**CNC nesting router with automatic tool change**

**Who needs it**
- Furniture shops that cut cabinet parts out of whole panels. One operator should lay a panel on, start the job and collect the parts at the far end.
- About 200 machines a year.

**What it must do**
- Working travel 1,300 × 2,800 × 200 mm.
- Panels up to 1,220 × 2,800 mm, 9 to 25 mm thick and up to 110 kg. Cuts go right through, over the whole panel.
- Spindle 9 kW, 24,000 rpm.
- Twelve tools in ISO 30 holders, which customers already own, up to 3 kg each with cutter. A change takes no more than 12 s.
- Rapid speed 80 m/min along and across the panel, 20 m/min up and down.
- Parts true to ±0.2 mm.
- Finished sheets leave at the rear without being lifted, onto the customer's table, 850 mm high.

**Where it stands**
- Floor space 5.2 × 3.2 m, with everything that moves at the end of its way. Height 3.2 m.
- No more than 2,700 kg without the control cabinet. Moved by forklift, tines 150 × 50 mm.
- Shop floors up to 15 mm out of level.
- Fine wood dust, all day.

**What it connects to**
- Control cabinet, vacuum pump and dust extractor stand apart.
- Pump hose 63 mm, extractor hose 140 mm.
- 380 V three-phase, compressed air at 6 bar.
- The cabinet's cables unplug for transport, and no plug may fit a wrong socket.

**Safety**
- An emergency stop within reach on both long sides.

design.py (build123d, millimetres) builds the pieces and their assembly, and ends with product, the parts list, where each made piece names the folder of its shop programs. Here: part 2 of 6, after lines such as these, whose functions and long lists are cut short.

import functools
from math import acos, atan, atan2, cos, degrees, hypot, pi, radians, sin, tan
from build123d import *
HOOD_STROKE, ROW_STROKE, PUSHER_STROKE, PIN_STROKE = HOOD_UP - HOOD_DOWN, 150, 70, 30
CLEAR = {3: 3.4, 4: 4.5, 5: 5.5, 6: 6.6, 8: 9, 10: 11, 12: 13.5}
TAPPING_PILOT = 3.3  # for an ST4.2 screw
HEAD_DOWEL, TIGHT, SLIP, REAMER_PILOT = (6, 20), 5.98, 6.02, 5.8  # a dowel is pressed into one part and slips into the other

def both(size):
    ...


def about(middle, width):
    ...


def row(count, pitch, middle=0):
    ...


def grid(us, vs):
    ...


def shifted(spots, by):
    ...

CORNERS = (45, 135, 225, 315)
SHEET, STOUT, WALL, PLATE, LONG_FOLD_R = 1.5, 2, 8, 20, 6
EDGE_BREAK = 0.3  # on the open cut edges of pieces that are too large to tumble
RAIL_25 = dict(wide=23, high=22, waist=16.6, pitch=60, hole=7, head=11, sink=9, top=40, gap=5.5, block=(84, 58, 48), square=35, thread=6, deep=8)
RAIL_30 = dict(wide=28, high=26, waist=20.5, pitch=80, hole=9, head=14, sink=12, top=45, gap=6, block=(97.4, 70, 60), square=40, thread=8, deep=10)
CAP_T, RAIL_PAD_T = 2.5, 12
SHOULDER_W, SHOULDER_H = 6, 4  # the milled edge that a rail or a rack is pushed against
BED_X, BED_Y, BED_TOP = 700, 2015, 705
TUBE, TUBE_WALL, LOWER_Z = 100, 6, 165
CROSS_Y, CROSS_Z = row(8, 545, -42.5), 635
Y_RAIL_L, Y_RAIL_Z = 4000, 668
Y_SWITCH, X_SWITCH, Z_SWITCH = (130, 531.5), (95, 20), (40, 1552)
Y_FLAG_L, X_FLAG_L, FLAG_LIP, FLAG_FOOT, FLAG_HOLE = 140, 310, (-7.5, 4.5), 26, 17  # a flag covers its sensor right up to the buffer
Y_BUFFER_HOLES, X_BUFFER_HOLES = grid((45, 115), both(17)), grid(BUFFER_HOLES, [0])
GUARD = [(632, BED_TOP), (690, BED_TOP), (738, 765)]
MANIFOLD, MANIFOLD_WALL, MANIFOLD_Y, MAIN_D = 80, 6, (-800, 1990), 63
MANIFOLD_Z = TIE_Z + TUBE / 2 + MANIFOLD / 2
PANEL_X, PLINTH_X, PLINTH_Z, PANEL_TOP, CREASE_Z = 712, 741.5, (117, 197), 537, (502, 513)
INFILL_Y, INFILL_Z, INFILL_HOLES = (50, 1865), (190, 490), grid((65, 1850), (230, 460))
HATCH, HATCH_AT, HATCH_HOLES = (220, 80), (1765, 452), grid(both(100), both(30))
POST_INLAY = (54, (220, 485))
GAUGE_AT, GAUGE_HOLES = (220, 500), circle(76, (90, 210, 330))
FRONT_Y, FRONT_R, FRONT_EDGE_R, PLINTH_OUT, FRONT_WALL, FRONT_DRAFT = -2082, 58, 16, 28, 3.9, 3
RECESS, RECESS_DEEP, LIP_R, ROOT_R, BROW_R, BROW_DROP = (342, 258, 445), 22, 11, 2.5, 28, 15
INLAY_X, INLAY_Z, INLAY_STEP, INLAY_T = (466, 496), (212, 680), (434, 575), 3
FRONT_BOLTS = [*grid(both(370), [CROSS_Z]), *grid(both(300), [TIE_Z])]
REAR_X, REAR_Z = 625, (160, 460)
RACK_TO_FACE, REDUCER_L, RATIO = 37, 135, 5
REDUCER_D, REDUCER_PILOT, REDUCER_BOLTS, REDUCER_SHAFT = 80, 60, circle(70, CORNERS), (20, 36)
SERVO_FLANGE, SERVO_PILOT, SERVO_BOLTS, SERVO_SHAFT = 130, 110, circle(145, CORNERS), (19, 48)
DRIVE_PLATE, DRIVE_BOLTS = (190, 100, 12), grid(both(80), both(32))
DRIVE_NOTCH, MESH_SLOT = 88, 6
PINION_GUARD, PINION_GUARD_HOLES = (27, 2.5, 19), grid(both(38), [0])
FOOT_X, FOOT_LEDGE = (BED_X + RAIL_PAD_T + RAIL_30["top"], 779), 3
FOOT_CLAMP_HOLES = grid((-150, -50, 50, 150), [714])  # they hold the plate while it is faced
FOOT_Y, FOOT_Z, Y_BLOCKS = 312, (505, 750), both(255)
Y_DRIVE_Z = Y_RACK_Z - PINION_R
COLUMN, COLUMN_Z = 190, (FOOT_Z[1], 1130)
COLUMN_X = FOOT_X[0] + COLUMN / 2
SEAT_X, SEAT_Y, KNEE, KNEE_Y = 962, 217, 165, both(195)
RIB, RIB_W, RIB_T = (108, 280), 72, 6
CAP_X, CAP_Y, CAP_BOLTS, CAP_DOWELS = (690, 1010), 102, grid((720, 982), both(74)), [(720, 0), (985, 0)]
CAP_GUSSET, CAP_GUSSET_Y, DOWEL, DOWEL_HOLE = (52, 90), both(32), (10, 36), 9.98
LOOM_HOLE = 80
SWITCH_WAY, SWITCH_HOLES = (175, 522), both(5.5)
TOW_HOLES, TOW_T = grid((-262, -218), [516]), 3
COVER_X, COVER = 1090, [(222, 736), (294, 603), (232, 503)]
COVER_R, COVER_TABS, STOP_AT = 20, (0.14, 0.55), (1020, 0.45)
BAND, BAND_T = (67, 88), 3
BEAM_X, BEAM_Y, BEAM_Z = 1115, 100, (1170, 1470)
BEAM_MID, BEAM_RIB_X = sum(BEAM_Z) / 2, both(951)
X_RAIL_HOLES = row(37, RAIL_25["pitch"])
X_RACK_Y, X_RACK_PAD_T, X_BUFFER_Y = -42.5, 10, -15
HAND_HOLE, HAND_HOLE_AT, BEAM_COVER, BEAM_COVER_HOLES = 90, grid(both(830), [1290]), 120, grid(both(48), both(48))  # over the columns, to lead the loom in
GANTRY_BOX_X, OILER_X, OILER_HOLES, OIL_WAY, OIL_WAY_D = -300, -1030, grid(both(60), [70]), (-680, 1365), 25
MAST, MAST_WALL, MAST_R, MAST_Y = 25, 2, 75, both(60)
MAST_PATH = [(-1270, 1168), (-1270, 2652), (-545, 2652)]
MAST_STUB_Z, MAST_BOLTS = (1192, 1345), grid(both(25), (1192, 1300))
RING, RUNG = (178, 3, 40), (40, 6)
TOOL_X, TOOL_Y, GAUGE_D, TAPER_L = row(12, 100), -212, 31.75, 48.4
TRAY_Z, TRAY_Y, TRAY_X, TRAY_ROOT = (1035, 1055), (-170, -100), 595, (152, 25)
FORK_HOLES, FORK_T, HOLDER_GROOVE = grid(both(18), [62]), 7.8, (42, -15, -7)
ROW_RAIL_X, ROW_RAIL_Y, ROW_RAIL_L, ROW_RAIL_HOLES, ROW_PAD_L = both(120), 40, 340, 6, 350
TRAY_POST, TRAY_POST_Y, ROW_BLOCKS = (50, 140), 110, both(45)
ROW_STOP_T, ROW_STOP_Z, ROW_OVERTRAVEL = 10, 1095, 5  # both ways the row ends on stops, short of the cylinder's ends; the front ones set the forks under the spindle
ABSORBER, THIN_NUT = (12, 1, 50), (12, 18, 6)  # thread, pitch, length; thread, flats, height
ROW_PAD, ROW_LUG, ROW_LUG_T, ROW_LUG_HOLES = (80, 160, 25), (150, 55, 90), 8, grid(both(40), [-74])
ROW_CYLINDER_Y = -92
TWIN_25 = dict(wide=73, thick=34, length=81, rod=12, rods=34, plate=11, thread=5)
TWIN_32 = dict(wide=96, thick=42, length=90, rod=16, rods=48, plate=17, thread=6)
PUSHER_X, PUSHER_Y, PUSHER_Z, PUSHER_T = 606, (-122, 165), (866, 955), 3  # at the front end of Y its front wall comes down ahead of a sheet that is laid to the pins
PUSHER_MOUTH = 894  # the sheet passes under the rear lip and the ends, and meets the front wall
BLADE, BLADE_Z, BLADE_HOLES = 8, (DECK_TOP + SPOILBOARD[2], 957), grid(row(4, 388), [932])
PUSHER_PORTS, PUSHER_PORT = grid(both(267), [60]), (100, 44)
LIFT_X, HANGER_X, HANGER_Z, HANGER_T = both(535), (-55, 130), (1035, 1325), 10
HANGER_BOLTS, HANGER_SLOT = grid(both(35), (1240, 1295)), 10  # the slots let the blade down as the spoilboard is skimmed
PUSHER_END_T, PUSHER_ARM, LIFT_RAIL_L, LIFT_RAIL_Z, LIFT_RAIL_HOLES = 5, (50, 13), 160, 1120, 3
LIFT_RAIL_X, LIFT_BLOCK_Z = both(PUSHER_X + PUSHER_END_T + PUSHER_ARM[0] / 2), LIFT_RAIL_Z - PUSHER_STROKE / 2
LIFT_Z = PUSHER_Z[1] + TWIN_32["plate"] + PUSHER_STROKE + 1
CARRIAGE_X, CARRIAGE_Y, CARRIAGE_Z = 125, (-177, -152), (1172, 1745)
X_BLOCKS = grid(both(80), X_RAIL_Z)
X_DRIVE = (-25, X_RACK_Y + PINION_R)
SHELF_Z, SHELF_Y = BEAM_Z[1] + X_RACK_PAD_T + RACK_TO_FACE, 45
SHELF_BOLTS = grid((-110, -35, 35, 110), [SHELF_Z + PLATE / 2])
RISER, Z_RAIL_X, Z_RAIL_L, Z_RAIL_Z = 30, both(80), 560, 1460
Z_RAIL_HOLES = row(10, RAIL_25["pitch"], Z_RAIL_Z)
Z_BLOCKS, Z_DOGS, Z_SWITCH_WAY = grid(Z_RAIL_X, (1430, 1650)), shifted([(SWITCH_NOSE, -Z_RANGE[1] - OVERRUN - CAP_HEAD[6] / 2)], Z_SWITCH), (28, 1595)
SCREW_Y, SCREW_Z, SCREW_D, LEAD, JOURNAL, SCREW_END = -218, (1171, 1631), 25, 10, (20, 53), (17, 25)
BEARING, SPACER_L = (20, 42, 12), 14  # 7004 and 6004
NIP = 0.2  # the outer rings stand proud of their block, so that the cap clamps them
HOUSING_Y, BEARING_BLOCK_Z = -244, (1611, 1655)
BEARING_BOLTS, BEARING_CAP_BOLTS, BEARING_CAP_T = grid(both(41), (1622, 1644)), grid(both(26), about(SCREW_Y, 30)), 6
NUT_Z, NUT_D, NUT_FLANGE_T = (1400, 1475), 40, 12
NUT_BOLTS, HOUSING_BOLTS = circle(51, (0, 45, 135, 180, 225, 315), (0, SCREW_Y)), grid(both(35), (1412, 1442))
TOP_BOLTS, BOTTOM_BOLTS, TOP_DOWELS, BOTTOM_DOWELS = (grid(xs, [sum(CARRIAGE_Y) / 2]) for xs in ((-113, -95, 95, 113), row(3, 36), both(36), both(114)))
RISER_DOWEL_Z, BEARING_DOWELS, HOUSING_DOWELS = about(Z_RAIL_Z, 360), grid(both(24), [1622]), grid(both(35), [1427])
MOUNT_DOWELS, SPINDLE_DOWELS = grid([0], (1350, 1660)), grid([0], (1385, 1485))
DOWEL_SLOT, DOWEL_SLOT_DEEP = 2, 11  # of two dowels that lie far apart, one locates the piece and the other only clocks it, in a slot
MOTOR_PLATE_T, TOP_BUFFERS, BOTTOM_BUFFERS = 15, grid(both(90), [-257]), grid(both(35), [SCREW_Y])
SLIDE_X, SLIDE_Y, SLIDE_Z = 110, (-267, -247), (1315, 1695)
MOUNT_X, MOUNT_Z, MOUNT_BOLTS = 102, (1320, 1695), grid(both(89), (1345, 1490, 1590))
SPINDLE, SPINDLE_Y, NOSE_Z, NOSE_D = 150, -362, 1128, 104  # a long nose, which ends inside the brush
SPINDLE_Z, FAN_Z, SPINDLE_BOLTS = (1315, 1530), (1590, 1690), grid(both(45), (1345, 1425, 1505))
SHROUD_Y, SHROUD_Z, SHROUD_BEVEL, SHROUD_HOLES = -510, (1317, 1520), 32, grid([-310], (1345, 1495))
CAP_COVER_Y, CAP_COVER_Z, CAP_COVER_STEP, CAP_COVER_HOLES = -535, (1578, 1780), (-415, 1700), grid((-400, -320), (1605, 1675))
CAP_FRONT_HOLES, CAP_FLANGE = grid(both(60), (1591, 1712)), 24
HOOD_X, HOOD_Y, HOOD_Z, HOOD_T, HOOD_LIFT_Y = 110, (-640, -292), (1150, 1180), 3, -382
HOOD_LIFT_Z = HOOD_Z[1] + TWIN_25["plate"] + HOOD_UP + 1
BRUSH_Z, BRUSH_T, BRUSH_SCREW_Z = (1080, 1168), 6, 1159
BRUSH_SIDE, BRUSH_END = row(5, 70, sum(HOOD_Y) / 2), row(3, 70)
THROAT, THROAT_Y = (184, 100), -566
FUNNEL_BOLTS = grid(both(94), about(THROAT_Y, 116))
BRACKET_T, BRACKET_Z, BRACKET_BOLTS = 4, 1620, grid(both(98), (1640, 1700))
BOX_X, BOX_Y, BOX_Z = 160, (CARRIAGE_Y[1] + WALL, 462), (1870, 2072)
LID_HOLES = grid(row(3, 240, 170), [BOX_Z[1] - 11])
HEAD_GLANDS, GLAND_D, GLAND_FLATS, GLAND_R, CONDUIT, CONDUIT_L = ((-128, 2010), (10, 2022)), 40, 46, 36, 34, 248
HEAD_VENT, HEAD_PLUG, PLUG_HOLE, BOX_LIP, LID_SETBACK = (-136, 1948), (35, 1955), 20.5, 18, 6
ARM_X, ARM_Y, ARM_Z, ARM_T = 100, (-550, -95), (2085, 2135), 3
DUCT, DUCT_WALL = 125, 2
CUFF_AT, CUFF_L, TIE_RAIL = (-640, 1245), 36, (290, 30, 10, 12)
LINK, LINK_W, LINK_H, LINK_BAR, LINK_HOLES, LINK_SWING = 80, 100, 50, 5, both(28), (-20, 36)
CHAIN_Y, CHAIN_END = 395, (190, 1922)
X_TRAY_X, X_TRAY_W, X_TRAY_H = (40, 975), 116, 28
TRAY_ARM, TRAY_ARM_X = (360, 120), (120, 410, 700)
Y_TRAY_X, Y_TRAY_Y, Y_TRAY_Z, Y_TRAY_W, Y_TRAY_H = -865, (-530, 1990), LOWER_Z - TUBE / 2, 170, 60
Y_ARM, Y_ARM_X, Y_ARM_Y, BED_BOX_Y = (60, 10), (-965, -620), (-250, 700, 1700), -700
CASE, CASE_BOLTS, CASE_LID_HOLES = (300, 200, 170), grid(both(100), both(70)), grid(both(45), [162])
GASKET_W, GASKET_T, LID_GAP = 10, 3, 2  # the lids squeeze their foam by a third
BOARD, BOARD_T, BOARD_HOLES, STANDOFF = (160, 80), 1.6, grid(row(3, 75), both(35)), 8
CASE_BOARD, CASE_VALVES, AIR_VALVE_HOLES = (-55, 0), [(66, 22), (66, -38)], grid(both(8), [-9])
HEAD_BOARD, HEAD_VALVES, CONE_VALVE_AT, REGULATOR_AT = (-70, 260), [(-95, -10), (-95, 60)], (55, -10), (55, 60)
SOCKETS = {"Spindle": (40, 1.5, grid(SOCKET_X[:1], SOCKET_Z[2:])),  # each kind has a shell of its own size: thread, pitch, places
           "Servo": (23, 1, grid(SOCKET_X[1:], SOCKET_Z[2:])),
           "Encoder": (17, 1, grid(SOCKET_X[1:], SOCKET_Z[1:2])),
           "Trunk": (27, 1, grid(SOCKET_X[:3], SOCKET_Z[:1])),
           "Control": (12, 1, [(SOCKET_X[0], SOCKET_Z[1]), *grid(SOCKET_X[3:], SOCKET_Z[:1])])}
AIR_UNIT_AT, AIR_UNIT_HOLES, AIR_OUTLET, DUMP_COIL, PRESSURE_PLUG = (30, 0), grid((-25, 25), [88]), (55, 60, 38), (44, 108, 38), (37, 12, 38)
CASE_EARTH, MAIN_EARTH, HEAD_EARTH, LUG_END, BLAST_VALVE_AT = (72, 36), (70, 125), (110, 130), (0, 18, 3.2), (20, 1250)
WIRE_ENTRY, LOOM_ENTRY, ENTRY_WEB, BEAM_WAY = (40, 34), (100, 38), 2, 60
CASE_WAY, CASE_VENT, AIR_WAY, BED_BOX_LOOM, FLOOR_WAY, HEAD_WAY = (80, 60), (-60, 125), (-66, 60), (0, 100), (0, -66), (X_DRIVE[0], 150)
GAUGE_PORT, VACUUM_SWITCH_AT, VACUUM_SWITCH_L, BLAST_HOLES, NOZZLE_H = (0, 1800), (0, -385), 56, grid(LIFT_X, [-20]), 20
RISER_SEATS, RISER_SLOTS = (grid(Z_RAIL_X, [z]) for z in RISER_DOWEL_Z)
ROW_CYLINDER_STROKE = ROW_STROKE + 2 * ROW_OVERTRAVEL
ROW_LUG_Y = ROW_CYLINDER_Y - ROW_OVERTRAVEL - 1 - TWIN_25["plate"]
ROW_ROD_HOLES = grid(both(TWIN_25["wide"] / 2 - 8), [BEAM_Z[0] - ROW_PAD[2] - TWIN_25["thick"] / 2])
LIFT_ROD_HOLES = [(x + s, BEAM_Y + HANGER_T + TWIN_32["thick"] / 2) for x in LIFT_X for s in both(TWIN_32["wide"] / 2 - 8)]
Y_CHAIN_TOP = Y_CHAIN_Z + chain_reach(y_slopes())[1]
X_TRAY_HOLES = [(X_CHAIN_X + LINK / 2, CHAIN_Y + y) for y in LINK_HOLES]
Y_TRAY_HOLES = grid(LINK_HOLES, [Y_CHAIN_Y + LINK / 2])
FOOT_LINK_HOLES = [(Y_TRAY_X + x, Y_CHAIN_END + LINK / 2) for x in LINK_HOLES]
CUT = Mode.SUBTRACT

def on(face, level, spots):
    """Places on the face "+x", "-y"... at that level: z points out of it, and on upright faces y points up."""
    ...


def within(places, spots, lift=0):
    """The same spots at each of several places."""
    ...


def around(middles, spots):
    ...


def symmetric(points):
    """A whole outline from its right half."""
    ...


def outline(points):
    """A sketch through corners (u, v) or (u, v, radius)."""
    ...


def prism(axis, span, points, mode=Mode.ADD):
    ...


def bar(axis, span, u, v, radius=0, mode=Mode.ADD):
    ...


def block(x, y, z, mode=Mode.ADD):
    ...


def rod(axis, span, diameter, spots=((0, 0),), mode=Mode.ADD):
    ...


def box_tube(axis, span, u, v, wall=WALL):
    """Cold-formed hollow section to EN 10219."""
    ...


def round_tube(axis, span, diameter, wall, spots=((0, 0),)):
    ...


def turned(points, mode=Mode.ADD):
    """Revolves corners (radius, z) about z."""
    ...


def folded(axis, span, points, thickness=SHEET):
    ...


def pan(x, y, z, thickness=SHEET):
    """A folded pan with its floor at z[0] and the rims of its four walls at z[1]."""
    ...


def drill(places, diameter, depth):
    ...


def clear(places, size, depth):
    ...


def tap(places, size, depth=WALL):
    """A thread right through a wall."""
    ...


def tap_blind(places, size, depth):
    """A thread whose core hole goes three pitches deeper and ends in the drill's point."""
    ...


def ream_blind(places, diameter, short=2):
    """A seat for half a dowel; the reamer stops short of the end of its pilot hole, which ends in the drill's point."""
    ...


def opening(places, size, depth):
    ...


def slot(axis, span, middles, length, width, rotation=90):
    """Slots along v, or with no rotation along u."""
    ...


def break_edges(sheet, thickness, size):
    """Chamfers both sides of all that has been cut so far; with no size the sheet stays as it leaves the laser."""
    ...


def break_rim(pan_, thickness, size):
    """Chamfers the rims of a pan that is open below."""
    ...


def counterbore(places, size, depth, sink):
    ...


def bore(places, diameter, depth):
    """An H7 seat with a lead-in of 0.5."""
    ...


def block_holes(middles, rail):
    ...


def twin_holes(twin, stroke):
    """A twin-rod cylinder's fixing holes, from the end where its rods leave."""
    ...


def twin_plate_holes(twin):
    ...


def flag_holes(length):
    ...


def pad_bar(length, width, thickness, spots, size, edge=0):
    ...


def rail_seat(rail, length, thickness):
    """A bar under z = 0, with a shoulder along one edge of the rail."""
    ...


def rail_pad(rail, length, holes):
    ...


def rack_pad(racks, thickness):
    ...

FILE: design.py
def make_centre_inlay():
    with BuildPart() as inlay:
        block((-INLAY_T, 0), both(POST_INLAY[0] / 2 + 12), (POST_INLAY[1][0] - 6, POST_INLAY[1][1] + 6))
    return inlay.part


def make_infill_panel():
    with BuildPart() as panel:
        bar("x", (BED_X, BED_X + SHEET), INFILL_Y, INFILL_Z, 5)
        clear(on("-x", BED_X, INFILL_HOLES), 5, SHEET)
    return panel.part


def make_hatch(edge=EDGE_BREAK):
    with BuildPart() as hatch:
        bar("z", (0, SHEET), both(HATCH[0] / 2), both(HATCH[1] / 2), 5)
        break_edges(hatch, SHEET, edge)
        clear(on("+z", SHEET, HATCH_HOLES), 4, SHEET)
    return hatch.part


def recess_outline(grow, top):
    """The front cover's tapered recess, grown all round, up to a height."""
    low, bottom, high = RECESS
    lean = (high - low) / (BED_TOP - bottom)
    half = lambda z: low + (z - bottom) * lean + grow * hypot(1, lean)
    return symmetric([(half(bottom - grow), bottom - grow, 20 + grow), (half(top), top)])


def inlay_outline(grow):
    """The right-hand window: narrow below, and wider above its step."""
    (inner, outer), (x, z), (low, top), r = INLAY_X, INLAY_STEP, INLAY_Z, 6 + grow
    lean = (RECESS[2] - RECESS[0]) / (BED_TOP - RECESS[1])
    slope = lambda level: (x + (level - z) * lean - grow * hypot(1, lean), level, r)
    return [(inner - grow, low - grow, r), (outer + grow, low - grow, r), (outer + grow, top + grow, r), slope(top + grow), slope(z - grow), (inner - grow, z - grow, 12 - grow)]


def front_form(inset, back=-BED_Y - 0.5):
    """The front cover as a solid: its outside, or with the wall as inset the tool that it is drawn over."""
    far, near, eased = 30 - BED_Y, FRONT_Y - PLINTH_OUT - 1, 0.9 * inset
    flare = lambda y, datum=-BED_Y: (y - datum) * tan(radians(FRONT_DRAFT))
    ahead = lambda edges: [edge for edge in edges if (edge @ 0.5).Y < far - 1]
    roof = lambda y, z: (y, z - inset + flare(y))

    def tier(half, front, corner, span, edge, rims):
        with BuildPart(mode=Mode.PRIVATE) as body:
            prism("z", (0, 800), symmetric([(half - inset + flare(front + inset), front + inset, corner - inset), (half - inset + flare(far), far)]))
            prism("x", both(800), [roof(near, span[1]), roof(far, span[1]), *[(y, span[0] + inset - flare(y)) for y in (far, near)]], Mode.INTERSECT)
            fillet(ahead(e for k in rims for e in body.faces().sort_by(Axis.Z)[k].edges()), edge - eased)
        return body.part

    floor, brow = FRONT_Y + RECESS_DEEP, BED_TOP - BROW_DROP
    skin = tier(PANEL_X, FRONT_Y, FRONT_R, (PLINTH_Z[0] + 20, BED_TOP), FRONT_EDGE_R, [-1])
    with BuildPart(mode=Mode.PRIVATE) as recess:
        prism("x", both(BED_X), [(near, 0), (floor + inset, 0), (*roof(floor + inset, brow), BROW_R - inset), roof(far, brow), (far, BED_TOP + 5), (near, BED_TOP + 5)])
        rims = [Pos(0, y, 0) * (Plane.XZ * outline(recess_outline(inset - flare(y, floor), BED_TOP + 9))) for y in (near, far)]
        add(Solid.make_loft([rim.wire() for rim in rims], True), mode=Mode.INTERSECT)
        floors = [face for face in recess.faces() if abs(face.normal_at().X) < 1e-6 and (face.normal_at().Y > 0.5 or face.normal_at().Z < -0.9 and face.center().Z > RECESS[1] + 9)]
        fillet(ahead(e for face in floors for e in face.edges() if sum(e in other.edges() for other in floors) == 1), ROOT_R + eased)
    with BuildPart(mode=Mode.PRIVATE) as form:
        add(skin)
        add(recess.part, mode=CUT)
        fillet(ahead(form.edges(Select.NEW)), LIP_R - eased)
        add(tier(PLINTH_X, FRONT_Y - PLINTH_OUT, FRONT_R + PLINTH_OUT, PLINTH_Z, LIP_R, [0, -1]))
        fillet(ahead(form.edges(Select.NEW)), ROOT_R + eased)
        block(both(800), (back, far + 1), (0, 800), CUT)
    return form.part


def make_front_cover():
    with BuildPart() as cover:
        add(front_form(0))
        add(front_form(FRONT_WALL, -BED_Y + 1), mode=CUT)
        for side in both(1):
            prism("y", about(FRONT_Y, 3 * FRONT_WALL), [(side * x, z, r) for x, z, r in inlay_outline(0)], CUT)
        drill(on("-y", FRONT_Y + RECESS_DEEP, FRONT_BOLTS), 8.5, FRONT_WALL)  # room for the plastic to grow with heat
    return cover.part


def make_front_panel(edge=EDGE_BREAK):
    """The grey plate in the recess, rolled over at its brow."""
    y, z = FRONT_Y + RECESS_DEEP, BED_TOP - BROW_DROP
    face = recess_outline(-ROOT_R - 1.5, z - BROW_R - SHEET)
    with BuildPart() as panel:
        folded("x", both(face[1][0]), [(y, RECESS[1]), (y, z + 0.5, BROW_R + 0.5), (-BED_Y - 0.5, z + 0.5), (-BED_Y - 0.5, BED_TOP + STOUT)])
        prism("y", (FRONT_Y, -BED_Y), symmetric([*face[:2], (face[1][0] + 5, BED_TOP + 5)]), Mode.INTERSECT)
        break_edges(panel, SHEET, edge)
        clear(on("+y", y, FRONT_BOLTS), 6, SHEET)
    return panel.part


def make_front_inlay():
    with BuildPart() as inlay:
        prism("y", both(INLAY_T / 2), inlay_outline(4))
    return inlay.part


def make_plinth_spacer():
    return make_ring(7, 12, PLINTH_X - SHEET - BED_X)


def make_front_spacer():
    return make_ring(7, 12, CROSS_Y[0] - TUBE / 2 - FRONT_Y - RECESS_DEEP - FRONT_WALL)


def make_rear_cover(edge=EDGE_BREAK):
    with BuildPart() as cover:
        folded("x", both(GUARD[0][0] - 1), [(BED_Y + SHEET, PLINTH_Z[0]), (BED_Y + SHEET, BED_TOP + 3), (BED_Y - 62, BED_TOP + 3)])
        prism("y", (BED_Y, BED_Y + SHEET), symmetric([(PLINTH_X, PLINTH_Z[0]), (PLINTH_X, PLINTH_Z[1]), (PANEL_X, PLINTH_Z[1] + 10), (PANEL_X, BED_TOP - 6)]))
        drill(on("-y", BED_Y, [(0, MANIFOLD_Z)]), MAIN_D + 20, SHEET)
        break_edges(cover, SHEET, edge)
        clear(on("-y", BED_Y, grid(both(REAR_X), REAR_Z)), 5, SHEET)
        drill(GAUGE, 64, SHEET)
        drill(within(GAUGE, GAUGE_HOLES), TAPPING_PILOT, SHEET)
    return cover.part


def make_y_tray(edge=EDGE_BREAK):
    with BuildPart() as tray:
        folded("y", Y_TRAY_Y, [(-Y_TRAY_W / 2, Y_TRAY_H), (-Y_TRAY_W / 2, 0, LONG_FOLD_R), (Y_TRAY_W / 2, 0, LONG_FOLD_R), (Y_TRAY_W / 2, Y_TRAY_H)])
        break_edges(tray, SHEET, edge)
        clear(on("-z", 0, grid(both(CASE_BOLTS[-1][1]), Y_ARM_Y)), 6, SHEET)
        clear(on("-z", 0, Y_TRAY_HOLES), 5, SHEET)
    return tray.part


def case_blank():
    """Floor and ends of a terminal box, drilled for its bolts, board, air valves, vent and lid. Its sides are welded in all round."""
    x, high = CASE[0] / 2, CASE[2]
    folded("y", both(CASE[1] / 2 - SHEET), [(-x, high), (-x, 0), (x, 0), (x, high)])
    clear(on("-z", 0, CASE_BOLTS), 6, SHEET)
    clear(on("-x", -x, [CASE_EARTH]), 5, SHEET)
    drill(on("-x", -x, [CASE_VENT]), PLUG_HOLE, SHEET)
    drill(on("+x", x, CASE_LID_HOLES) + on("-x", -x, CASE_LID_HOLES), TAPPING_PILOT, SHEET)
    opening(on("-z", 0, [FLOOR_WAY]), WIRE_ENTRY, SHEET)
    drill(on("-z", 0, shifted(BOARD_HOLES, CASE_BOARD) + around(CASE_VALVES, AIR_VALVE_HOLES)), 4.2, SHEET)


def make_bed_box():
    x = CASE[0] / 2
    with BuildPart() as box:
        case_blank()
        opening(on("+x", x, [BED_BOX_LOOM]), LOOM_ENTRY, SHEET)
        opening(on("-x", -x, [AIR_WAY]), WIRE_ENTRY, SHEET)
        clear(on("-x", -x, [MAIN_EARTH]), 6, SHEET)
        drill(on("-x", -x, shifted(AIR_UNIT_HOLES, AIR_UNIT_AT)), TAPPING_PILOT, SHEET)
    return box.part


def make_gantry_box():
    with BuildPart() as box:
        case_blank()
    return box.part


def make_box_side(edge=EDGE_BREAK):
    with BuildPart() as side:
        prism("y", both(SHEET / 2), symmetric([(CASE[0] / 2, 0, 2 * SHEET), (CASE[0] / 2, CASE[2])]))
        break_edges(side, SHEET, edge)
    return side.part


def make_socket_panel(edge=EDGE_BREAK):
    with BuildPart() as panel:
        add(make_box_side(edge))
        for shell, _, spots in SOCKETS.values():
            rod("y", both(SHEET), shell + 0.4, spots, CUT)
    return panel.part


def make_entry_panel(edge=EDGE_BREAK):
    with BuildPart() as panel:
        add(make_box_side(edge))
        opening(on("-y", -SHEET / 2, [CASE_WAY]), WIRE_ENTRY, SHEET)
    return panel.part


def make_box_lid(edge=EDGE_BREAK):
    with BuildPart() as lid:
        x, y = CASE[0] / 2 + SHEET, CASE[1] / 2 + SHEET + 0.5
        pan(both(x), both(y), (CASE[2] + LID_GAP + SHEET, CASE[2] - 18))
        break_rim(lid, SHEET, edge)
        clear(on("+x", x, CASE_LID_HOLES) + on("-x", -x, CASE_LID_HOLES), 4, SHEET)
    return lid.part


def make_io_board():
    with BuildPart() as board:
        bar("z", (0, BOARD_T), both(BOARD[0] / 2), both(BOARD[1] / 2))
        drill(on("+z", BOARD_T, BOARD_HOLES), 3.2, BOARD_T)
    return board.part


# ======================================================================== Gantry

def drive_seat(axis, span, middle, mouth):
    """The notch that a reducer slides into, and the slots that set its mesh."""
    u, v = middle
    half = DRIVE_NOTCH / 2
    far = v + (half + 2 if mouth < v else -half - 2)
    prism(axis, span, [(u - half, mouth), (u + half, mouth), (u + half, far, 40), (u - half, far, 40)], CUT)
    slot(axis, span, shifted(DRIVE_BOLTS, middle), MESH_SLOT, CLEAR[10])


def make_foot_plate(edge=EDGE_BREAK):
    thick = FOOT_X[1] - FOOT_X[0]
    with BuildPart() as plate:
        bar("x", (FOOT_X[0] - FOOT_LEDGE, FOOT_X[1]), both(FOOT_Y), FOOT_Z, 6)
        block((BED_X, FOOT_X[0]), both(FOOT_Y), (FOOT_Z[0], Y_RAIL_Z + RAIL_30["block"][2] / 2), CUT)  # the ledge that is left rests on the blocks
        clear(on("+x", FOOT_X[1], FOOT_CLAMP_HOLES), 6, thick + FOOT_LEDGE)
        drive_seat("x", FOOT_X, (0, Y_DRIVE_Z), FOOT_Z[0])
        if edge:
            chamfer(plate.faces().sort_by(Axis.X)[-1].outer_wire().edges(), edge)
        counterbore(on("+x", FOOT_X[1], block_holes(grid(Y_BLOCKS, [Y_RAIL_Z]), RAIL_30)), 8, thick, thick / 2)
        tap(on("-x", FOOT_X[0], TOW_HOLES), 6, thick)
        tap_blind(on("-x", FOOT_X[0], shifted(grid(SWITCH_HOLES, [0]), Y_SWITCH)), 3, 8)
        drill(on("+x", FOOT_X[1], [SWITCH_WAY]), 14, thick)
        tap_blind(on("+x", FOOT_X[1], COVER_HOLES), 5, 11)
    return plate.part


def make_column_seat(edge=EDGE_BREAK):
    with BuildPart() as plate:
        prism("z", (FOOT_Z[1] - PLATE, FOOT_Z[1]), [(FOOT_X[1], -SEAT_Y), (SEAT_X, -SEAT_Y, 5), (SEAT_X, SEAT_Y, 5), (FOOT_X[1], SEAT_Y)])
        bar("z", FOOT_Z, about(COLUMN_X + 10, 110), both(75), 25, CUT)  # cable way
        break_edges(plate, PLATE, edge)
    return plate.part


def gusset(width, height, thickness, land=8, edge=0):
    with BuildPart() as plate:
        prism("y", both(thickness / 2), [(0, 0), (width, 0), (width, -land), (land, -height), (0, -height)])
        break_edges(plate, thickness, edge)
    return plate.part


def make_seat_gusset():
    return gusset(KNEE, KNEE, WALL)


def make_cap_gusset():
    return gusset(*CAP_GUSSET, WALL)


def make_column():
    with BuildPart() as column:
        box_tube("z", COLUMN_Z, both(COLUMN / 2), both(COLUMN / 2))
    return column.part


def make_rib_cheek():
    with BuildPart() as cheek:
        prism("x", both(RIB_T / 2), [(0, 0), (RIB[0], 0), (0, RIB[1])])
    return cheek.part


def make_rib_face():
    with BuildPart() as face:
        block(both(RIB_W / 2), (0, RIB_T), (0, round(hypot(*RIB)) - 1))
    return face.part


def make_cap_plate(edge=EDGE_BREAK):
    """One tops each column; it and the pad under the beam are reamed together for their dowels."""
    with BuildPart() as plate:
        bar("z", (0, PLATE), CAP_X, both(CAP_Y), 6)
        break_edges(plate, PLATE, edge)
        drill(on("+z", PLATE, [(COLUMN_X, 0)]), LOOM_HOLE + 30, PLATE)
        drill(on("+z", PLATE, CAP_DOWELS), DOWEL_HOLE, PLATE)
        clear(on("+z", PLATE, CAP_BOLTS), 12, PLATE)
    return plate.part


def make_beam_pad(edge=EDGE_BREAK):
    with BuildPart() as plate:
        bar("z", (0, PLATE), CAP_X, both(CAP_Y), 6)
        break_edges(plate, PLATE, edge)
        drill(on("+z", PLATE, [(COLUMN_X, 0)]), LOOM_HOLE + 30, PLATE)
        drill(on("+z", PLATE, CAP_DOWELS), DOWEL_HOLE, PLATE)
        tap(on("+z", PLATE, CAP_BOLTS), 12, PLATE)
    return plate.part


def slant(k, share, x=0):
    """A place on the drive cover's upper (0) or lower (1) slope: x as the machine's, z out of the sheet."""
    (y0, z0), (y1, z1) = COVER[k], COVER[k + 1]
    return Location(Plane((x, y0 + (y1 - y0) * share, z0 + (z1 - z0) * share), (1, 0, 0), (0, z0 - z1, y1 - y0)))


COVER_HOLES = symmetric([tuple((slant(k, share) * Pos(0, 0, 11)).position)[1:] for k, share in enumerate(COVER_TABS)])


def make_drive_cover_shell(edge=EDGE_BREAK):
    top, wide, low = COVER
    end = COVER_X - STOUT
    with BuildPart(mode=Mode.PRIVATE) as tab:
        folded("y", both(19), [(0, 19), (0, -STOUT), (12, -STOUT)], STOUT)
    with BuildPart(mode=Mode.PRIVATE) as corner:
        prism("z", both(5), [(5, 5), (-30, 5), (-30, 0), (0, 0, COVER_R), (0, -30), (5, -30)])
    with BuildPart() as shell:
        folded("x", (FOOT_X[1] + 4, end), [(0, low[1]), (*low, 12), (*wide, 30), top], STOUT)
        with Locations(*[slant(k, share, FOOT_X[1]) for k, share in enumerate(COVER_TABS)]):
            add(tab.part)
        with Locations(slant(0, 0, end) * Rot(180, 0, 0)):
            add(corner.part, mode=CUT)
        mirror(about=Plane.XZ)
        if edge:  # it runs on round the corners and the outer rim
            chamfer(shell.edges().filter_by(Axis.X).filter_by(lambda rim: rim.length > 2 * STOUT).sort_by(Axis.Z)[-4:], edge)
        clear(on("-x", FOOT_X[1], COVER_HOLES), 5, STOUT)
        prism("z", about(low[1], 6), [(FOOT_X[1], -170), (905, -170, 20), (905, -80, 20), (FOOT_X[1], -80)], CUT)  # cable way
        drill([slant(0, STOP_AT[1], STOP_AT[0])], 22.3, STOUT)  # stop button to IEC 60947-5-1
    return shell.part


def make_drive_cover_face(edge=EDGE_BREAK):
    top, wide, low = COVER
    with BuildPart() as face:
        prism("x", (COVER_X - STOUT, COVER_X), symmetric([(*low, 12 + STOUT), (*wide, 30 + STOUT), top]))
        block((SEAT_X, COVER_X), both(wide[0]), (top[1] - COVER_R - STOUT - 2, top[1]), CUT)
        folded("y", both(top[0] - STOUT - 0.6), [(COVER_X, wide[1]), (COVER_X, top[1], COVER_R), (SEAT_X + 1, top[1])], STOUT)
        break_edges(face, STOUT, edge)
    return face.part


def make_drive_cover_band():
    top, low = COVER[0][1], COVER[2][1]
    with BuildPart() as band:
        folded("y", both(BAND[1]), [(SEAT_X + 2, top), (COVER_X, top, COVER_R + STOUT), (COVER_X, top - 30)], BAND_T)
        prism("x", (COVER_X, COVER_X + BAND_T), symmetric([(BAND[0], low), (BAND[1], top - 30)]))
    return band.part


def make_drive_plate():
    long, wide, thick = DRIVE_PLATE
    with BuildPart() as plate:
        bar("z", (-thick, 0), both(long / 2), both(wide / 2), 6)
        drill([Pos()], 48, thick)
        bore([Pos()], REDUCER_PILOT, 3.5)
        counterbore(on("-z", -thick, REDUCER_BOLTS), 6, thick, 6.5)
        tap(on("+z", 0, DRIVE_BOLTS), 10, thick)
        tap(on("+z", 0, PINION_GUARD_HOLES), 4, thick)
    return plate.part


def make_pinion_guard():
    """A horseshoe that ends 3 short of the rack, and keeps fingers out of the mesh."""
    (radius, wall, reach), top = PINION_GUARD, -DRIVE_PLATE[2]
    with BuildPart() as guard:
        bar("z", (top - 3, top), both(PINION_GUARD_HOLES[1][0] + 7), both(12), 4)
        for r, mode in ((radius + wall, Mode.ADD), (radius, CUT)):
            rod("z", (-RACK_TO_FACE - 5, top), 2 * r, mode=mode)
            bar("z", (-RACK_TO_FACE - 5, top), both(r), (0, r), mode=mode)
        block(both(2 * radius), (reach, 2 * radius), (-2 * RACK_TO_FACE, 0), CUT)
        clear(on("+z", top, PINION_GUARD_HOLES), 4, 3)
    return guard.part


def make_chain_bracket():
    """Tows the Y chain, under the left drive cover."""
    under, x = Y_CHAIN_TOP + LINK_H / 2, TOW_T - FOOT_X[0]
    with BuildPart() as bracket:
        folded("y", about(FOOT_LINK_HOLES[0][1], 66), [(Y_TRAY_X - LINK_W / 2 + 10, under), (x, under), (x, TOW_HOLES[0][1] + 11)], TOW_T)
        clear(on("+x", x, [(-y, z) for y, z in TOW_HOLES]), 6, TOW_T)
        clear(on("-z", under, FOOT_LINK_HOLES), 5, TOW_T)
    return bracket.part


def make_beam():
    with BuildPart() as beam:
        box_tube("x", both(BEAM_X), both(BEAM_Y), BEAM_Z)
        drill(LOOM_WAYS, LOOM_HOLE, WALL)
        drill(HAND_HOLES, HAND_HOLE, WALL)
        drill(within([GANTRY_BOX], [FLOOR_WAY]), BEAM_WAY, WALL)
        drill(on("+y", BEAM_Y, [OIL_WAY]), OIL_WAY_D, WALL)
        tap(within(BLAST_VALVE, AIR_VALVE_HOLES), 3)
        tap(within(HAND_HOLES, BEAM_COVER_HOLES) + within(X_FLAGS, flag_holes(X_FLAG_L)), 5)
        tap(within([GANTRY_BOX], CASE_BOLTS) + within([OILER], OILER_HOLES), 6)
        tap(on("+y", BEAM_Y, around(grid(LIFT_X, [0]), HANGER_BOLTS)) + within(X_BUFFERS, X_BUFFER_HOLES), 8)
    return beam.part


def make_beam_cover():
    with BuildPart() as cover:
        bar("z", (0, STOUT), both(BEAM_COVER / 2), both(BEAM_COVER / 2), 12)
        clear(on("+z", STOUT, BEAM_COVER_HOLES), 5, STOUT)
    return cover.part


def make_beam_rib():
    with BuildPart() as rib:
        bar("x", both(WALL / 2), both(BEAM_Y - WALL - 0.2), about(BEAM_MID, BEAM_Z[1] - BEAM_Z[0] - 2 * WALL - 0.4), 20)
        rod("x", both(WALL), 90, [(0, BEAM_MID)], CUT)
    return rib.part


def make_beam_end():
    with BuildPart() as end:
        bar("x", (0, WALL), both(BEAM_Y), BEAM_Z, WALL)
        tap(on("+x", WALL, MAST_BOLTS), 8)
    return end.part


def make_x_rail_pad():
    return rail_pad(RAIL_25, 2 * BEAM_X, len(X_RAIL_HOLES))


def make_x_rack_pad():
    return rack_pad(2, X_RACK_PAD_T)


def make_row_rail_pad():
    return rail_pad(RAIL_25, ROW_PAD_L, ROW_RAIL_HOLES)


def make_row_stop():
    with BuildPart() as stop:
        block(both(RAIL_25["wide"] / 2 + SHOULDER_W), (-ROW_STOP_T, 0), (ROW_STOP_Z - 15, BEAM_Z[0]))
        tap(on("+y", 0, [(0, ROW_STOP_Z)]), ABSORBER[0], ROW_STOP_T)
    return stop.part


def make_row_cylinder_pad():
    return pad_bar(ROW_PAD[1], ROW_PAD[0], ROW_PAD[2], [(y + ROW_CYLINDER_Y, x) for x, y in twin_holes(TWIN_25, ROW_CYLINDER_STROKE)], 5)


def make_tray_arm(edge=EDGE_BREAK):
    return gusset(*TRAY_ARM, WALL, edge=edge)


def make_x_tray(edge=EDGE_BREAK):
    a, b = about(CHAIN_Y, X_TRAY_W)
    with BuildPart() as tray:
        folded("x", X_TRAY_X, [(a, X_TRAY_H), (a, 0), (b, 0), (b, X_TRAY_H)], STOUT)
        break_edges(tray, STOUT, edge)
        clear(on("-z", 0, X_TRAY_HOLES), 5, STOUT)
    return tray.part


def make_mast_tube():
    with BuildPart() as tube:
        with BuildLine(Plane.XZ) as path:
            FilletPolyline(*MAST_PATH, radius=MAST_R)
        with BuildSketch(Plane((MAST_PATH[0][0], 0, MAST_PATH[0][1]))):
            RectangleRounded(MAST, MAST, 2 * MAST_WALL)
            RectangleRounded(MAST - 2 * MAST_WALL, MAST - 2 * MAST_WALL, MAST_WALL, mode=CUT)
        sweep(path=path.wire())
    return tube.part


def make_mast_stub():
    with BuildPart() as stub:
        box_tube("x", (MAST_PATH[0][0] + MAST / 2, -BEAM_X - 2 * WALL), both(MAST / 2), both(MAST / 2), MAST_WALL)
    return stub.part


def make_mast_plate():
    with BuildPart() as plate:
        bar("x", (-WALL, 0), both(85), (BEAM_Z[0], MAST_STUB_Z[1] + 25), 6)
        clear(on("+x", 0, MAST_BOLTS), 8, WALL)
    return plate.part


def make_mast_rung():
    with BuildPart() as rung:
        block(both(MAST_Y[1] + MAST / 2), both(RUNG[0] / 2), (0, RUNG[1]))
    return rung.part


def make_hose_ring():
    with BuildPart() as ring:
        round_tube("y", both(RING[2] / 2), *RING[:2])
    return ring.part


POST_SCREWS = block_holes(grid([0], ROW_BLOCKS), RAIL_25)


def make_tool_tray(edge=EDGE_BREAK):
    (near, far), thick = TRAY_Y, TRAY_Z[1] - TRAY_Z[0]
    (gap, rear), inner = about(TRAY_POST_Y + 5, TRAY_POST[1]), 2 * ROW_RAIL_X[1] - TRAY_ROOT[0]
    with BuildPart() as tray:
        prism("z", TRAY_Z, symmetric([(TRAY_X, near, 6), (TRAY_X, far, 6), (*TRAY_ROOT, 15), (TRAY_ROOT[0], rear, 6), (inner, rear, 6), (inner, gap, 15)]))
        break_edges(tray, thick, edge)
        tap(on("+z", TRAY_Z[1], around(grid(TOOL_X, [TOOL_Y]), FORK_HOLES) + ROW_LUG_HOLES), 6, thick)
        clear(within(TRAY_POSTS, POST_SCREWS), 6, thick)
    return tray.part


def make_tray_post():
    high = BEAM_Z[0] - RAIL_PAD_T - RAIL_25["top"] - TRAY_Z[1]
    with BuildPart() as post:
        block(both(TRAY_POST[0] / 2), both(TRAY_POST[1] / 2), (0, high))
        clear(on("+z", high, POST_SCREWS), 6, high)
    return post.part


def make_row_lug():
    wide, foot, high = ROW_LUG
    y, z = ROW_LUG_Y - ROW_LUG_T, TRAY_Z[1]
    with BuildPart() as lug:
        folded("x", both(wide / 2), [(y, z + high), (y, z, 1.5 * ROW_LUG_T), (y + foot, z)], ROW_LUG_T)
        clear(on("-z", z, ROW_LUG_HOLES), 6, ROW_LUG_T)
        clear(on("-y", y, ROW_ROD_HOLES), 5, ROW_LUG_T)
    return lug.part


def make_pusher_hood():
    (front, rear), (low, top) = PUSHER_Y, PUSHER_Z
    with BuildPart() as hood:
        folded("x", both(PUSHER_X), [(rear, PUSHER_MOUTH), (rear, top), (front, top), (front, low)], PUSHER_T)
        drill(on("+z", top, PUSHER_PORTS), PUSHER_PORT[0] - 2 * STOUT, PUSHER_T)
        drill(on("+z", top, BLAST_HOLES), THIN_NUT[0] + 0.5, PUSHER_T)
        clear(on("-y", front, BLADE_HOLES) + on("+z", top, LIFT_ROD_HOLES), 6, PUSHER_T)
    return hood.part


def make_pusher_end():
    with BuildPart() as end:
        bar("x", both(PUSHER_END_T / 2), PUSHER_Y, (PUSHER_MOUTH, PUSHER_Z[1]), 2 * PUSHER_T)
    return end.part


def make_pusher_arm():
    """It leads the push into a rail block, so that the cylinders only lift."""
    wide, thick = PUSHER_ARM
    with BuildPart() as arm:
        block(both(wide / 2), (0, thick), (PUSHER_MOUTH, LIFT_BLOCK_Z + 30))
        clear(on("+y", thick, block_holes([(0, LIFT_BLOCK_Z)], RAIL_25)), 6, thick)
    return arm.part


def make_pusher_port():
    with BuildPart() as port:
        round_tube("z", (0, PUSHER_PORT[1]), PUSHER_PORT[0], STOUT)  # takes the flat elbow of a 100 mm dust hose, which leaves to the rear under the beam
    return port.part


def make_pusher_blade():
    with BuildPart() as blade:
        bar("y", (PUSHER_Y[0] - BLADE, PUSHER_Y[0]), both(PUSHER_X + PUSHER_END_T), BLADE_Z, 4)
        drill(on("+y", PUSHER_Y[0], BLADE_HOLES), 7, BLADE)
    return blade.part


def make_lift_hanger():
    span, rail = both(HANGER_T / 2), grid([LIFT_RAIL_X[1] - LIFT_X[1]], row(LIFT_RAIL_HOLES, RAIL_25["pitch"], LIFT_RAIL_Z))
    with BuildPart() as plate:
        bar("y", span, HANGER_X, HANGER_Z, 12)
        slot("y", span, shifted(HANGER_BOLTS, (0, HANGER_SLOT / 2)), HANGER_SLOT, CLEAR[8])
        tap(on("+y", span[1], shifted(twin_holes(TWIN_32, PUSHER_STROKE), (0, LIFT_Z)) + rail), 6, HANGER_T)
    return plate.part

# ======================================================================== Head

def make_carriage_plate():
    (front, rear), (low, top) = CARRIAGE_Y, CARRIAGE_Z
    thick = rear - front
    with BuildPart() as plate:
        block(both(CARRIAGE_X), CARRIAGE_Y, CARRIAGE_Z)
        counterbore(on("-y", front, block_holes(X_BLOCKS, RAIL_25)), 6, thick, 7)
        counterbore(on("-y", front, SHELF_BOLTS), 8, thick, 9)
        tap(on("-y", front, grid(Z_RAIL_X, Z_RAIL_HOLES)), 6, thick)
        tap(on("-y", front, BEARING_BOLTS + BRACKET_BOLTS), 8, thick)
        tap_blind(on("-y", front, shifted(grid([0], SWITCH_HOLES), Z_SWITCH)), 3, 8)
        drill(on("-y", front, [Z_SWITCH_WAY]), 9, thick)
        tap_blind(on("+z", top, TOP_BOLTS) + on("-z", low, BOTTOM_BOLTS), 8, 16)
        drill(on("-y", front, BEARING_DOWELS), TIGHT, thick)
        drill(on("-y", front, RISER_SEATS), SLIP, thick)
        slot("y", (front, front + DOWEL_SLOT_DEEP), RISER_SLOTS, DOWEL_SLOT, SLIP)
        ream_blind(on("+z", top, TOP_DOWELS) + on("-z", low, BOTTOM_DOWELS), TIGHT, short=0)
    return plate.part


def make_drive_shelf():
    span = (SHELF_Z, SHELF_Z + PLATE)
    with BuildPart() as shelf:
        prism("z", span, symmetric([(CARRIAGE_X, CARRIAGE_Y[1]), (CARRIAGE_X, SHELF_Y, 12)]))
        drive_seat("z", span, X_DRIVE, SHELF_Y)
        tap_blind(on("-y", CARRIAGE_Y[1], SHELF_BOLTS), 8, 16)
        tap_blind(on("-z", SHELF_Z, shifted(grid(SWITCH_HOLES, [0]), X_SWITCH)), 3, 8)
    return shelf.part


def make_rail_riser():
    with BuildPart() as riser:
        rail_seat(RAIL_25, Z_RAIL_L, RISER)
        clear(on("+z", 0, [(z - Z_RAIL_Z, 0) for z in Z_RAIL_HOLES]), 6, RISER)
        drill(on("+z", 0, [(z - Z_RAIL_Z, 0) for z in RISER_DOWEL_Z]), TIGHT, RISER)
    return riser.part


def make_motor_plate():
    low, top = CARRIAGE_Z[1], CARRIAGE_Z[1] + MOTOR_PLATE_T
    with BuildPart() as plate:
        prism("z", (low, top), symmetric([(72, SCREW_Y - 66, 6), (CARRIAGE_X, -262, 6), (CARRIAGE_X, CARRIAGE_Y[1] - 0.5)]))
        drill(on("+z", top, [(0, SCREW_Y)]), 60, MOTOR_PLATE_T)
        bore(on("+z", top, [(0, SCREW_Y)]), SERVO_PILOT, 6)
        tap(on("+z", top, shifted(SERVO_BOLTS, (0, SCREW_Y))), 8, MOTOR_PLATE_T)
        tap(on("+z", top, TOP_BUFFERS), 6, MOTOR_PLATE_T)
        counterbore(on("+z", top, TOP_BOLTS), 8, MOTOR_PLATE_T, 9)
        drill(on("+z", top, TOP_DOWELS), SLIP, MOTOR_PLATE_T)
    return plate.part


def make_bottom_plate():
    top = CARRIAGE_Z[0]
    with BuildPart() as plate:
        prism("z", (top - PLATE, top), symmetric([(CARRIAGE_X, HOUSING_Y, 10), (CARRIAGE_X, CARRIAGE_Y[1])]))
        drill(on("+z", top, [(0, SCREW_Y)]), BEARING[1] - 6, PLATE)
        bore(on("+z", top, [(0, SCREW_Y)]), BEARING[1], BEARING[2] + 2)  # the outer ring floats
        tap(on("+z", top, BOTTOM_BUFFERS), 6, PLATE)
        counterbore(on("-z", top - PLATE, BOTTOM_BOLTS), 8, PLATE, 9)
        drill(on("+z", top, BOTTOM_DOWELS[:1]), SLIP, PLATE)
        slot("z", (top - DOWEL_SLOT_DEEP, top), BOTTOM_DOWELS[1:], DOWEL_SLOT, SLIP, rotation=0)
    return plate.part


def make_bearing_block():
    low, top = BEARING_BLOCK_Z[0], BEARING_BLOCK_Z[1] - NIP
    with BuildPart() as housing:
        block(both(52), (HOUSING_Y, CARRIAGE_Y[0]), (low, top))
        drill(on("+z", top, [(0, SCREW_Y)]), BEARING[1] - 6, top - low)
        bore(on("+z", top, [(0, SCREW_Y)]), BEARING[1], 2 * BEARING[2] - NIP)
        tap_blind(on("+z", top, BEARING_CAP_BOLTS), 5, 12)
        counterbore(on("-y", HOUSING_Y, BEARING_BOLTS), 8, CARRIAGE_Y[0] - HOUSING_Y, 22)
        ream_blind(on("+y", CARRIAGE_Y[0], BEARING_DOWELS), SLIP)
    return housing.part


def make_bearing_cap():
    with BuildPart() as cap:
        bar("z", (0, BEARING_CAP_T), both(34), about(SCREW_Y, 50), 5)
        drill(on("+z", BEARING_CAP_T, [(0, SCREW_Y)]), BEARING[1] - 6, BEARING_CAP_T)
        clear(on("+z", BEARING_CAP_T, BEARING_CAP_BOLTS), 5, BEARING_CAP_T)
    return cap.part


def make_bearing_spacer():
    inner, outer = JOURNAL[0] / 2 + 0.05, 13.5
    with BuildPart() as spacer:
        turned([(inner + 0.4, 0), (outer - 0.4, 0), (outer, 0.4), (outer, SPACER_L - 0.4), (outer - 0.4, SPACER_L),
                (inner + 0.4, SPACER_L), (inner, SPACER_L - 0.4), (inner, 0.4)])
    return spacer.part


def make_nut_housing():
    low, top = NUT_Z
    with BuildPart() as housing:
        block(both(44), about(SCREW_Y, 2 * (SCREW_Y - SLIDE_Y[1])), NUT_Z)
        bore(on("+z", top, [(0, SCREW_Y)]), NUT_D + 0.5, top - low)
        tap_blind(on("+z", top, NUT_BOLTS), 6, 16)
        tap_blind(on("-y", SLIDE_Y[1], HOUSING_BOLTS), 8, 16)
        ream_blind(on("-y", SLIDE_Y[1], HOUSING_DOWELS), TIGHT)
    return housing.part


def make_slide_plate():
    front = SLIDE_Y[0]
    with BuildPart() as plate:
        block(both(SLIDE_X), SLIDE_Y, SLIDE_Z)
        counterbore(on("-y", front, block_holes(Z_BLOCKS, RAIL_25)), 6, PLATE, 7)
        counterbore(on("-y", front, HOUSING_BOLTS), 8, PLATE, 9)
        tap(on("-y", front, MOUNT_BOLTS), 8, PLATE)
        tap(on("-y", front, Z_DOGS), 6, PLATE)
        drill(on("-y", front, HOUSING_DOWELS), SLIP, PLATE)
        drill(on("-y", front, MOUNT_DOWELS), TIGHT, PLATE)
    return plate.part


def make_spindle_plate():
    rear = SLIDE_Y[0]
    with BuildPart() as plate:
        block(both(MOUNT_X), (rear - PLATE, rear), MOUNT_Z)
        counterbore(on("+y", rear, SPINDLE_BOLTS) + on("-y", rear - PLATE, MOUNT_BOLTS), 8, PLATE, 9)
        drill(on("+y", rear, MOUNT_DOWELS[:1] + SPINDLE_DOWELS[:1]), SLIP, PLATE)
        slot("y", (rear - PLATE, rear), MOUNT_DOWELS[1:], DOWEL_SLOT, SLIP)
        slot("y", (rear - PLATE, rear - PLATE + DOWEL_SLOT_DEEP), SPINDLE_DOWELS[1:], DOWEL_SLOT, SLIP)
    return plate.part


def cover_side(front, span, crown, holes):
    """A side of a spindle cover; crown is its top edge from the rear to the front."""
    rear = SPINDLE_Y + SPINDLE / 2 - 1
    with BuildPart() as side:
        prism("x", both(SHEET / 2), [(front + 3, span[0]), (rear, span[0]), (rear, crown[0][1]), *crown, (front + 3, crown[-1][1])])
        clear(on("+x", SHEET / 2, holes), 5, SHEET)
    return side.part


HOOD_LIFT_HOLES = shifted(twin_holes(TWIN_25, HOOD_STROKE), (HOOD_LIFT_Y, HOOD_LIFT_Z))


def make_shroud_side():
    top = SHROUD_Z[1]
    return cover_side(SHROUD_Y, SHROUD_Z, [(SHROUD_Y + 16 + SHROUD_BEVEL, top), (SHROUD_Y + 16, top - SHROUD_BEVEL)], SHROUD_HOLES + HOOD_LIFT_HOLES)


def make_shroud_front():
    """Its flanges are spot-welded between the sides."""
    x, y = SPINDLE / 2, SHROUD_Y
    with BuildPart() as front:
        folded("z", (SHROUD_Z[0], SHROUD_Z[1] - SHROUD_BEVEL), [(-x, y + 16), (-x, y), (x, y), (x, y + 16)])
        bar("y", about(y, 6), both(62), (1375, 1450), 4, CUT)  # window on the release button
    return front.part


def make_top_cover_side(edge=EDGE_BREAK):
    x, y = SHEET / 2, CAP_COVER_Y + SHEET
    with BuildPart() as side:
        add(cover_side(y, CAP_COVER_Z, [(*CAP_COVER_STEP, 8), (CAP_COVER_STEP[0], CAP_COVER_Z[1])], CAP_COVER_HOLES))
        folded("z", CAP_COVER_Z, [(x - CAP_FLANGE, y), (x, y), (x, y + CAP_FLANGE)])
        break_edges(side, SHEET, edge)
        drill(on("-y", y, shifted(CAP_FRONT_HOLES[2:], (-SPINDLE / 2 - x, 0))), TAPPING_PILOT, SHEET)
    return side.part


def make_mirrored_top_cover_side(edge=EDGE_BREAK):
    with BuildPart() as side:
        add(make_top_cover_side(edge))
        mirror(about=Plane.YZ, mode=Mode.REPLACE)
    return side.part


def make_top_cover_front():
    with BuildPart() as front:
        bar("y", (CAP_COVER_Y, CAP_COVER_Y + SHEET), both(SPINDLE / 2 + SHEET), CAP_COVER_Z, 2)
        clear(on("-y", CAP_COVER_Y, CAP_FRONT_HOLES), 4, SHEET)
    return front.part


BRUSH_SCREWS = [*on("+x", HOOD_X, grid(BRUSH_SIDE, [BRUSH_SCREW_Z])), *on("-x", -HOOD_X, grid(BRUSH_SIDE, [BRUSH_SCREW_Z])),
                *on("-y", HOOD_Y[0], grid(BRUSH_END, [BRUSH_SCREW_Z]))]
HOOD_ROD_HOLES = grid(both(SPINDLE / 2 + SHEET + TWIN_25["thick"] / 2), [HOOD_LIFT_Y + y for y in twin_plate_holes(TWIN_25)])


def make_dust_hood(edge=EDGE_BREAK):
    top = HOOD_Z[1]
    with BuildPart() as hood:
        pan(both(HOOD_X), HOOD_Y, HOOD_Z[::-1], HOOD_T)
        break_rim(hood, HOOD_T, edge)
        drill(on("+z", top, [(0, SPINDLE_Y)]), NOSE_D + 4, HOOD_T)
        bar("z", about(top, 8), both(THROAT[0] / 2 - 3), about(THROAT_Y, THROAT[1] - 6), 7, CUT)
        clear(on("+z", top, HOOD_ROD_HOLES), 5, HOOD_T)
        clear(on("+z", top, FUNNEL_BOLTS) + BRUSH_SCREWS, 4, HOOD_T)
    return hood.part


def make_hood_funnel():
    """From the hood's oblong throat to the hose's cuff."""
    y, z = CUFF_AT[0] - THROAT_Y, CUFF_AT[1] - HOOD_Z[1]
    with BuildPart() as funnel:
        bar("z", (0, 4), both(HOOD_X - 2 * HOOD_T), both(THROAT[1] / 2 + 15), 6)
        for inset, mode in ((0, Mode.ADD), (3.5, CUT)):
            wide, deep, r = THROAT[0] / 2 - inset, THROAT[1] / 2 - inset, DUCT / 2 - inset
            low = Wire.make_polygon([(wide, deep, 4), (-wide, deep, 4), (-wide, -deep, 4), (wide, -deep, 4)])
            high = Wire([Edge.make_circle(r, Plane((0, y, z)), a, a + 90) for a in CORNERS])
            loft([Face(low), Face(high)], ruled=True, mode=mode)
            extrude(Face(high), CUFF_L, dir=(0, 0, 1), mode=mode)
        extrude(Face(low), 4, dir=(0, 0, -1), mode=CUT)
        clear(on("+z", 4, shifted(FUNNEL_BOLTS, (0, -THROAT_Y))), 4, 4)
    return funnel.part


def make_head_bracket(edge=EDGE_BREAK):
    """Its web rises from the carriage plate to the duct arm."""
    with BuildPart() as web:
        y, neck = CARRIAGE_Y[1], ARM_X - ARM_T
        prism("y", (y, y + WALL), symmetric([(CARRIAGE_X, BRACKET_Z), (CARRIAGE_X, BOX_Z[0]), (neck, BOX_Z[0] + 40), (neck, ARM_Z[1] - ARM_T, ARM_T + 1)]))
        break_edges(web, WALL, edge)
        clear(on("-y", y, BRACKET_BOLTS), 8, WALL)
    return web.part


def make_bracket_cheek():
    y, z = BOX_Y[0], BOX_Z[0]
    with BuildPart() as cheek:
        prism("x", both(BRACKET_T / 2), [(y, BRACKET_Z), (y + 78, BRACKET_Z, 8), (y + 84, z - 115, 30), (y + 165, z - 52, 30), (y + 430, z - 52, 6), (y + 430, z), (y, z)])
    return cheek.part


def make_head_box():
    low, top = BOX_Z
    with BuildPart() as box:
        folded("y", (BOX_Y[0] + STOUT, BOX_Y[1] - STOUT), [(-BOX_X, top), (-BOX_X, low), (BOX_X, low), (BOX_X, top)], STOUT)
        opening(on("+x", BOX_X, [(CHAIN_Y, CHAIN_END[1])]), LOOM_ENTRY, STOUT)
        drill(on("+x", BOX_X, [HEAD_PLUG]), PLUG_HOLE, STOUT)
        drill(on("+x", BOX_X, HEAD_GLANDS[1:]), GLAND_D + 0.3, STOUT)
        drill(on("+x", BOX_X, LID_HOLES) + on("-x", -BOX_X, LID_HOLES), TAPPING_PILOT, STOUT)
        drill(on("-z", low, shifted(BOARD_HOLES, HEAD_BOARD) + around([*HEAD_VALVES, CONE_VALVE_AT, REGULATOR_AT], AIR_VALVE_HOLES)), 4.2, STOUT)
        opening(on("-z", low, [HEAD_WAY]), WIRE_ENTRY, STOUT)
        clear(on("-z", low, [HEAD_EARTH]), 5, STOUT)
    return box.part
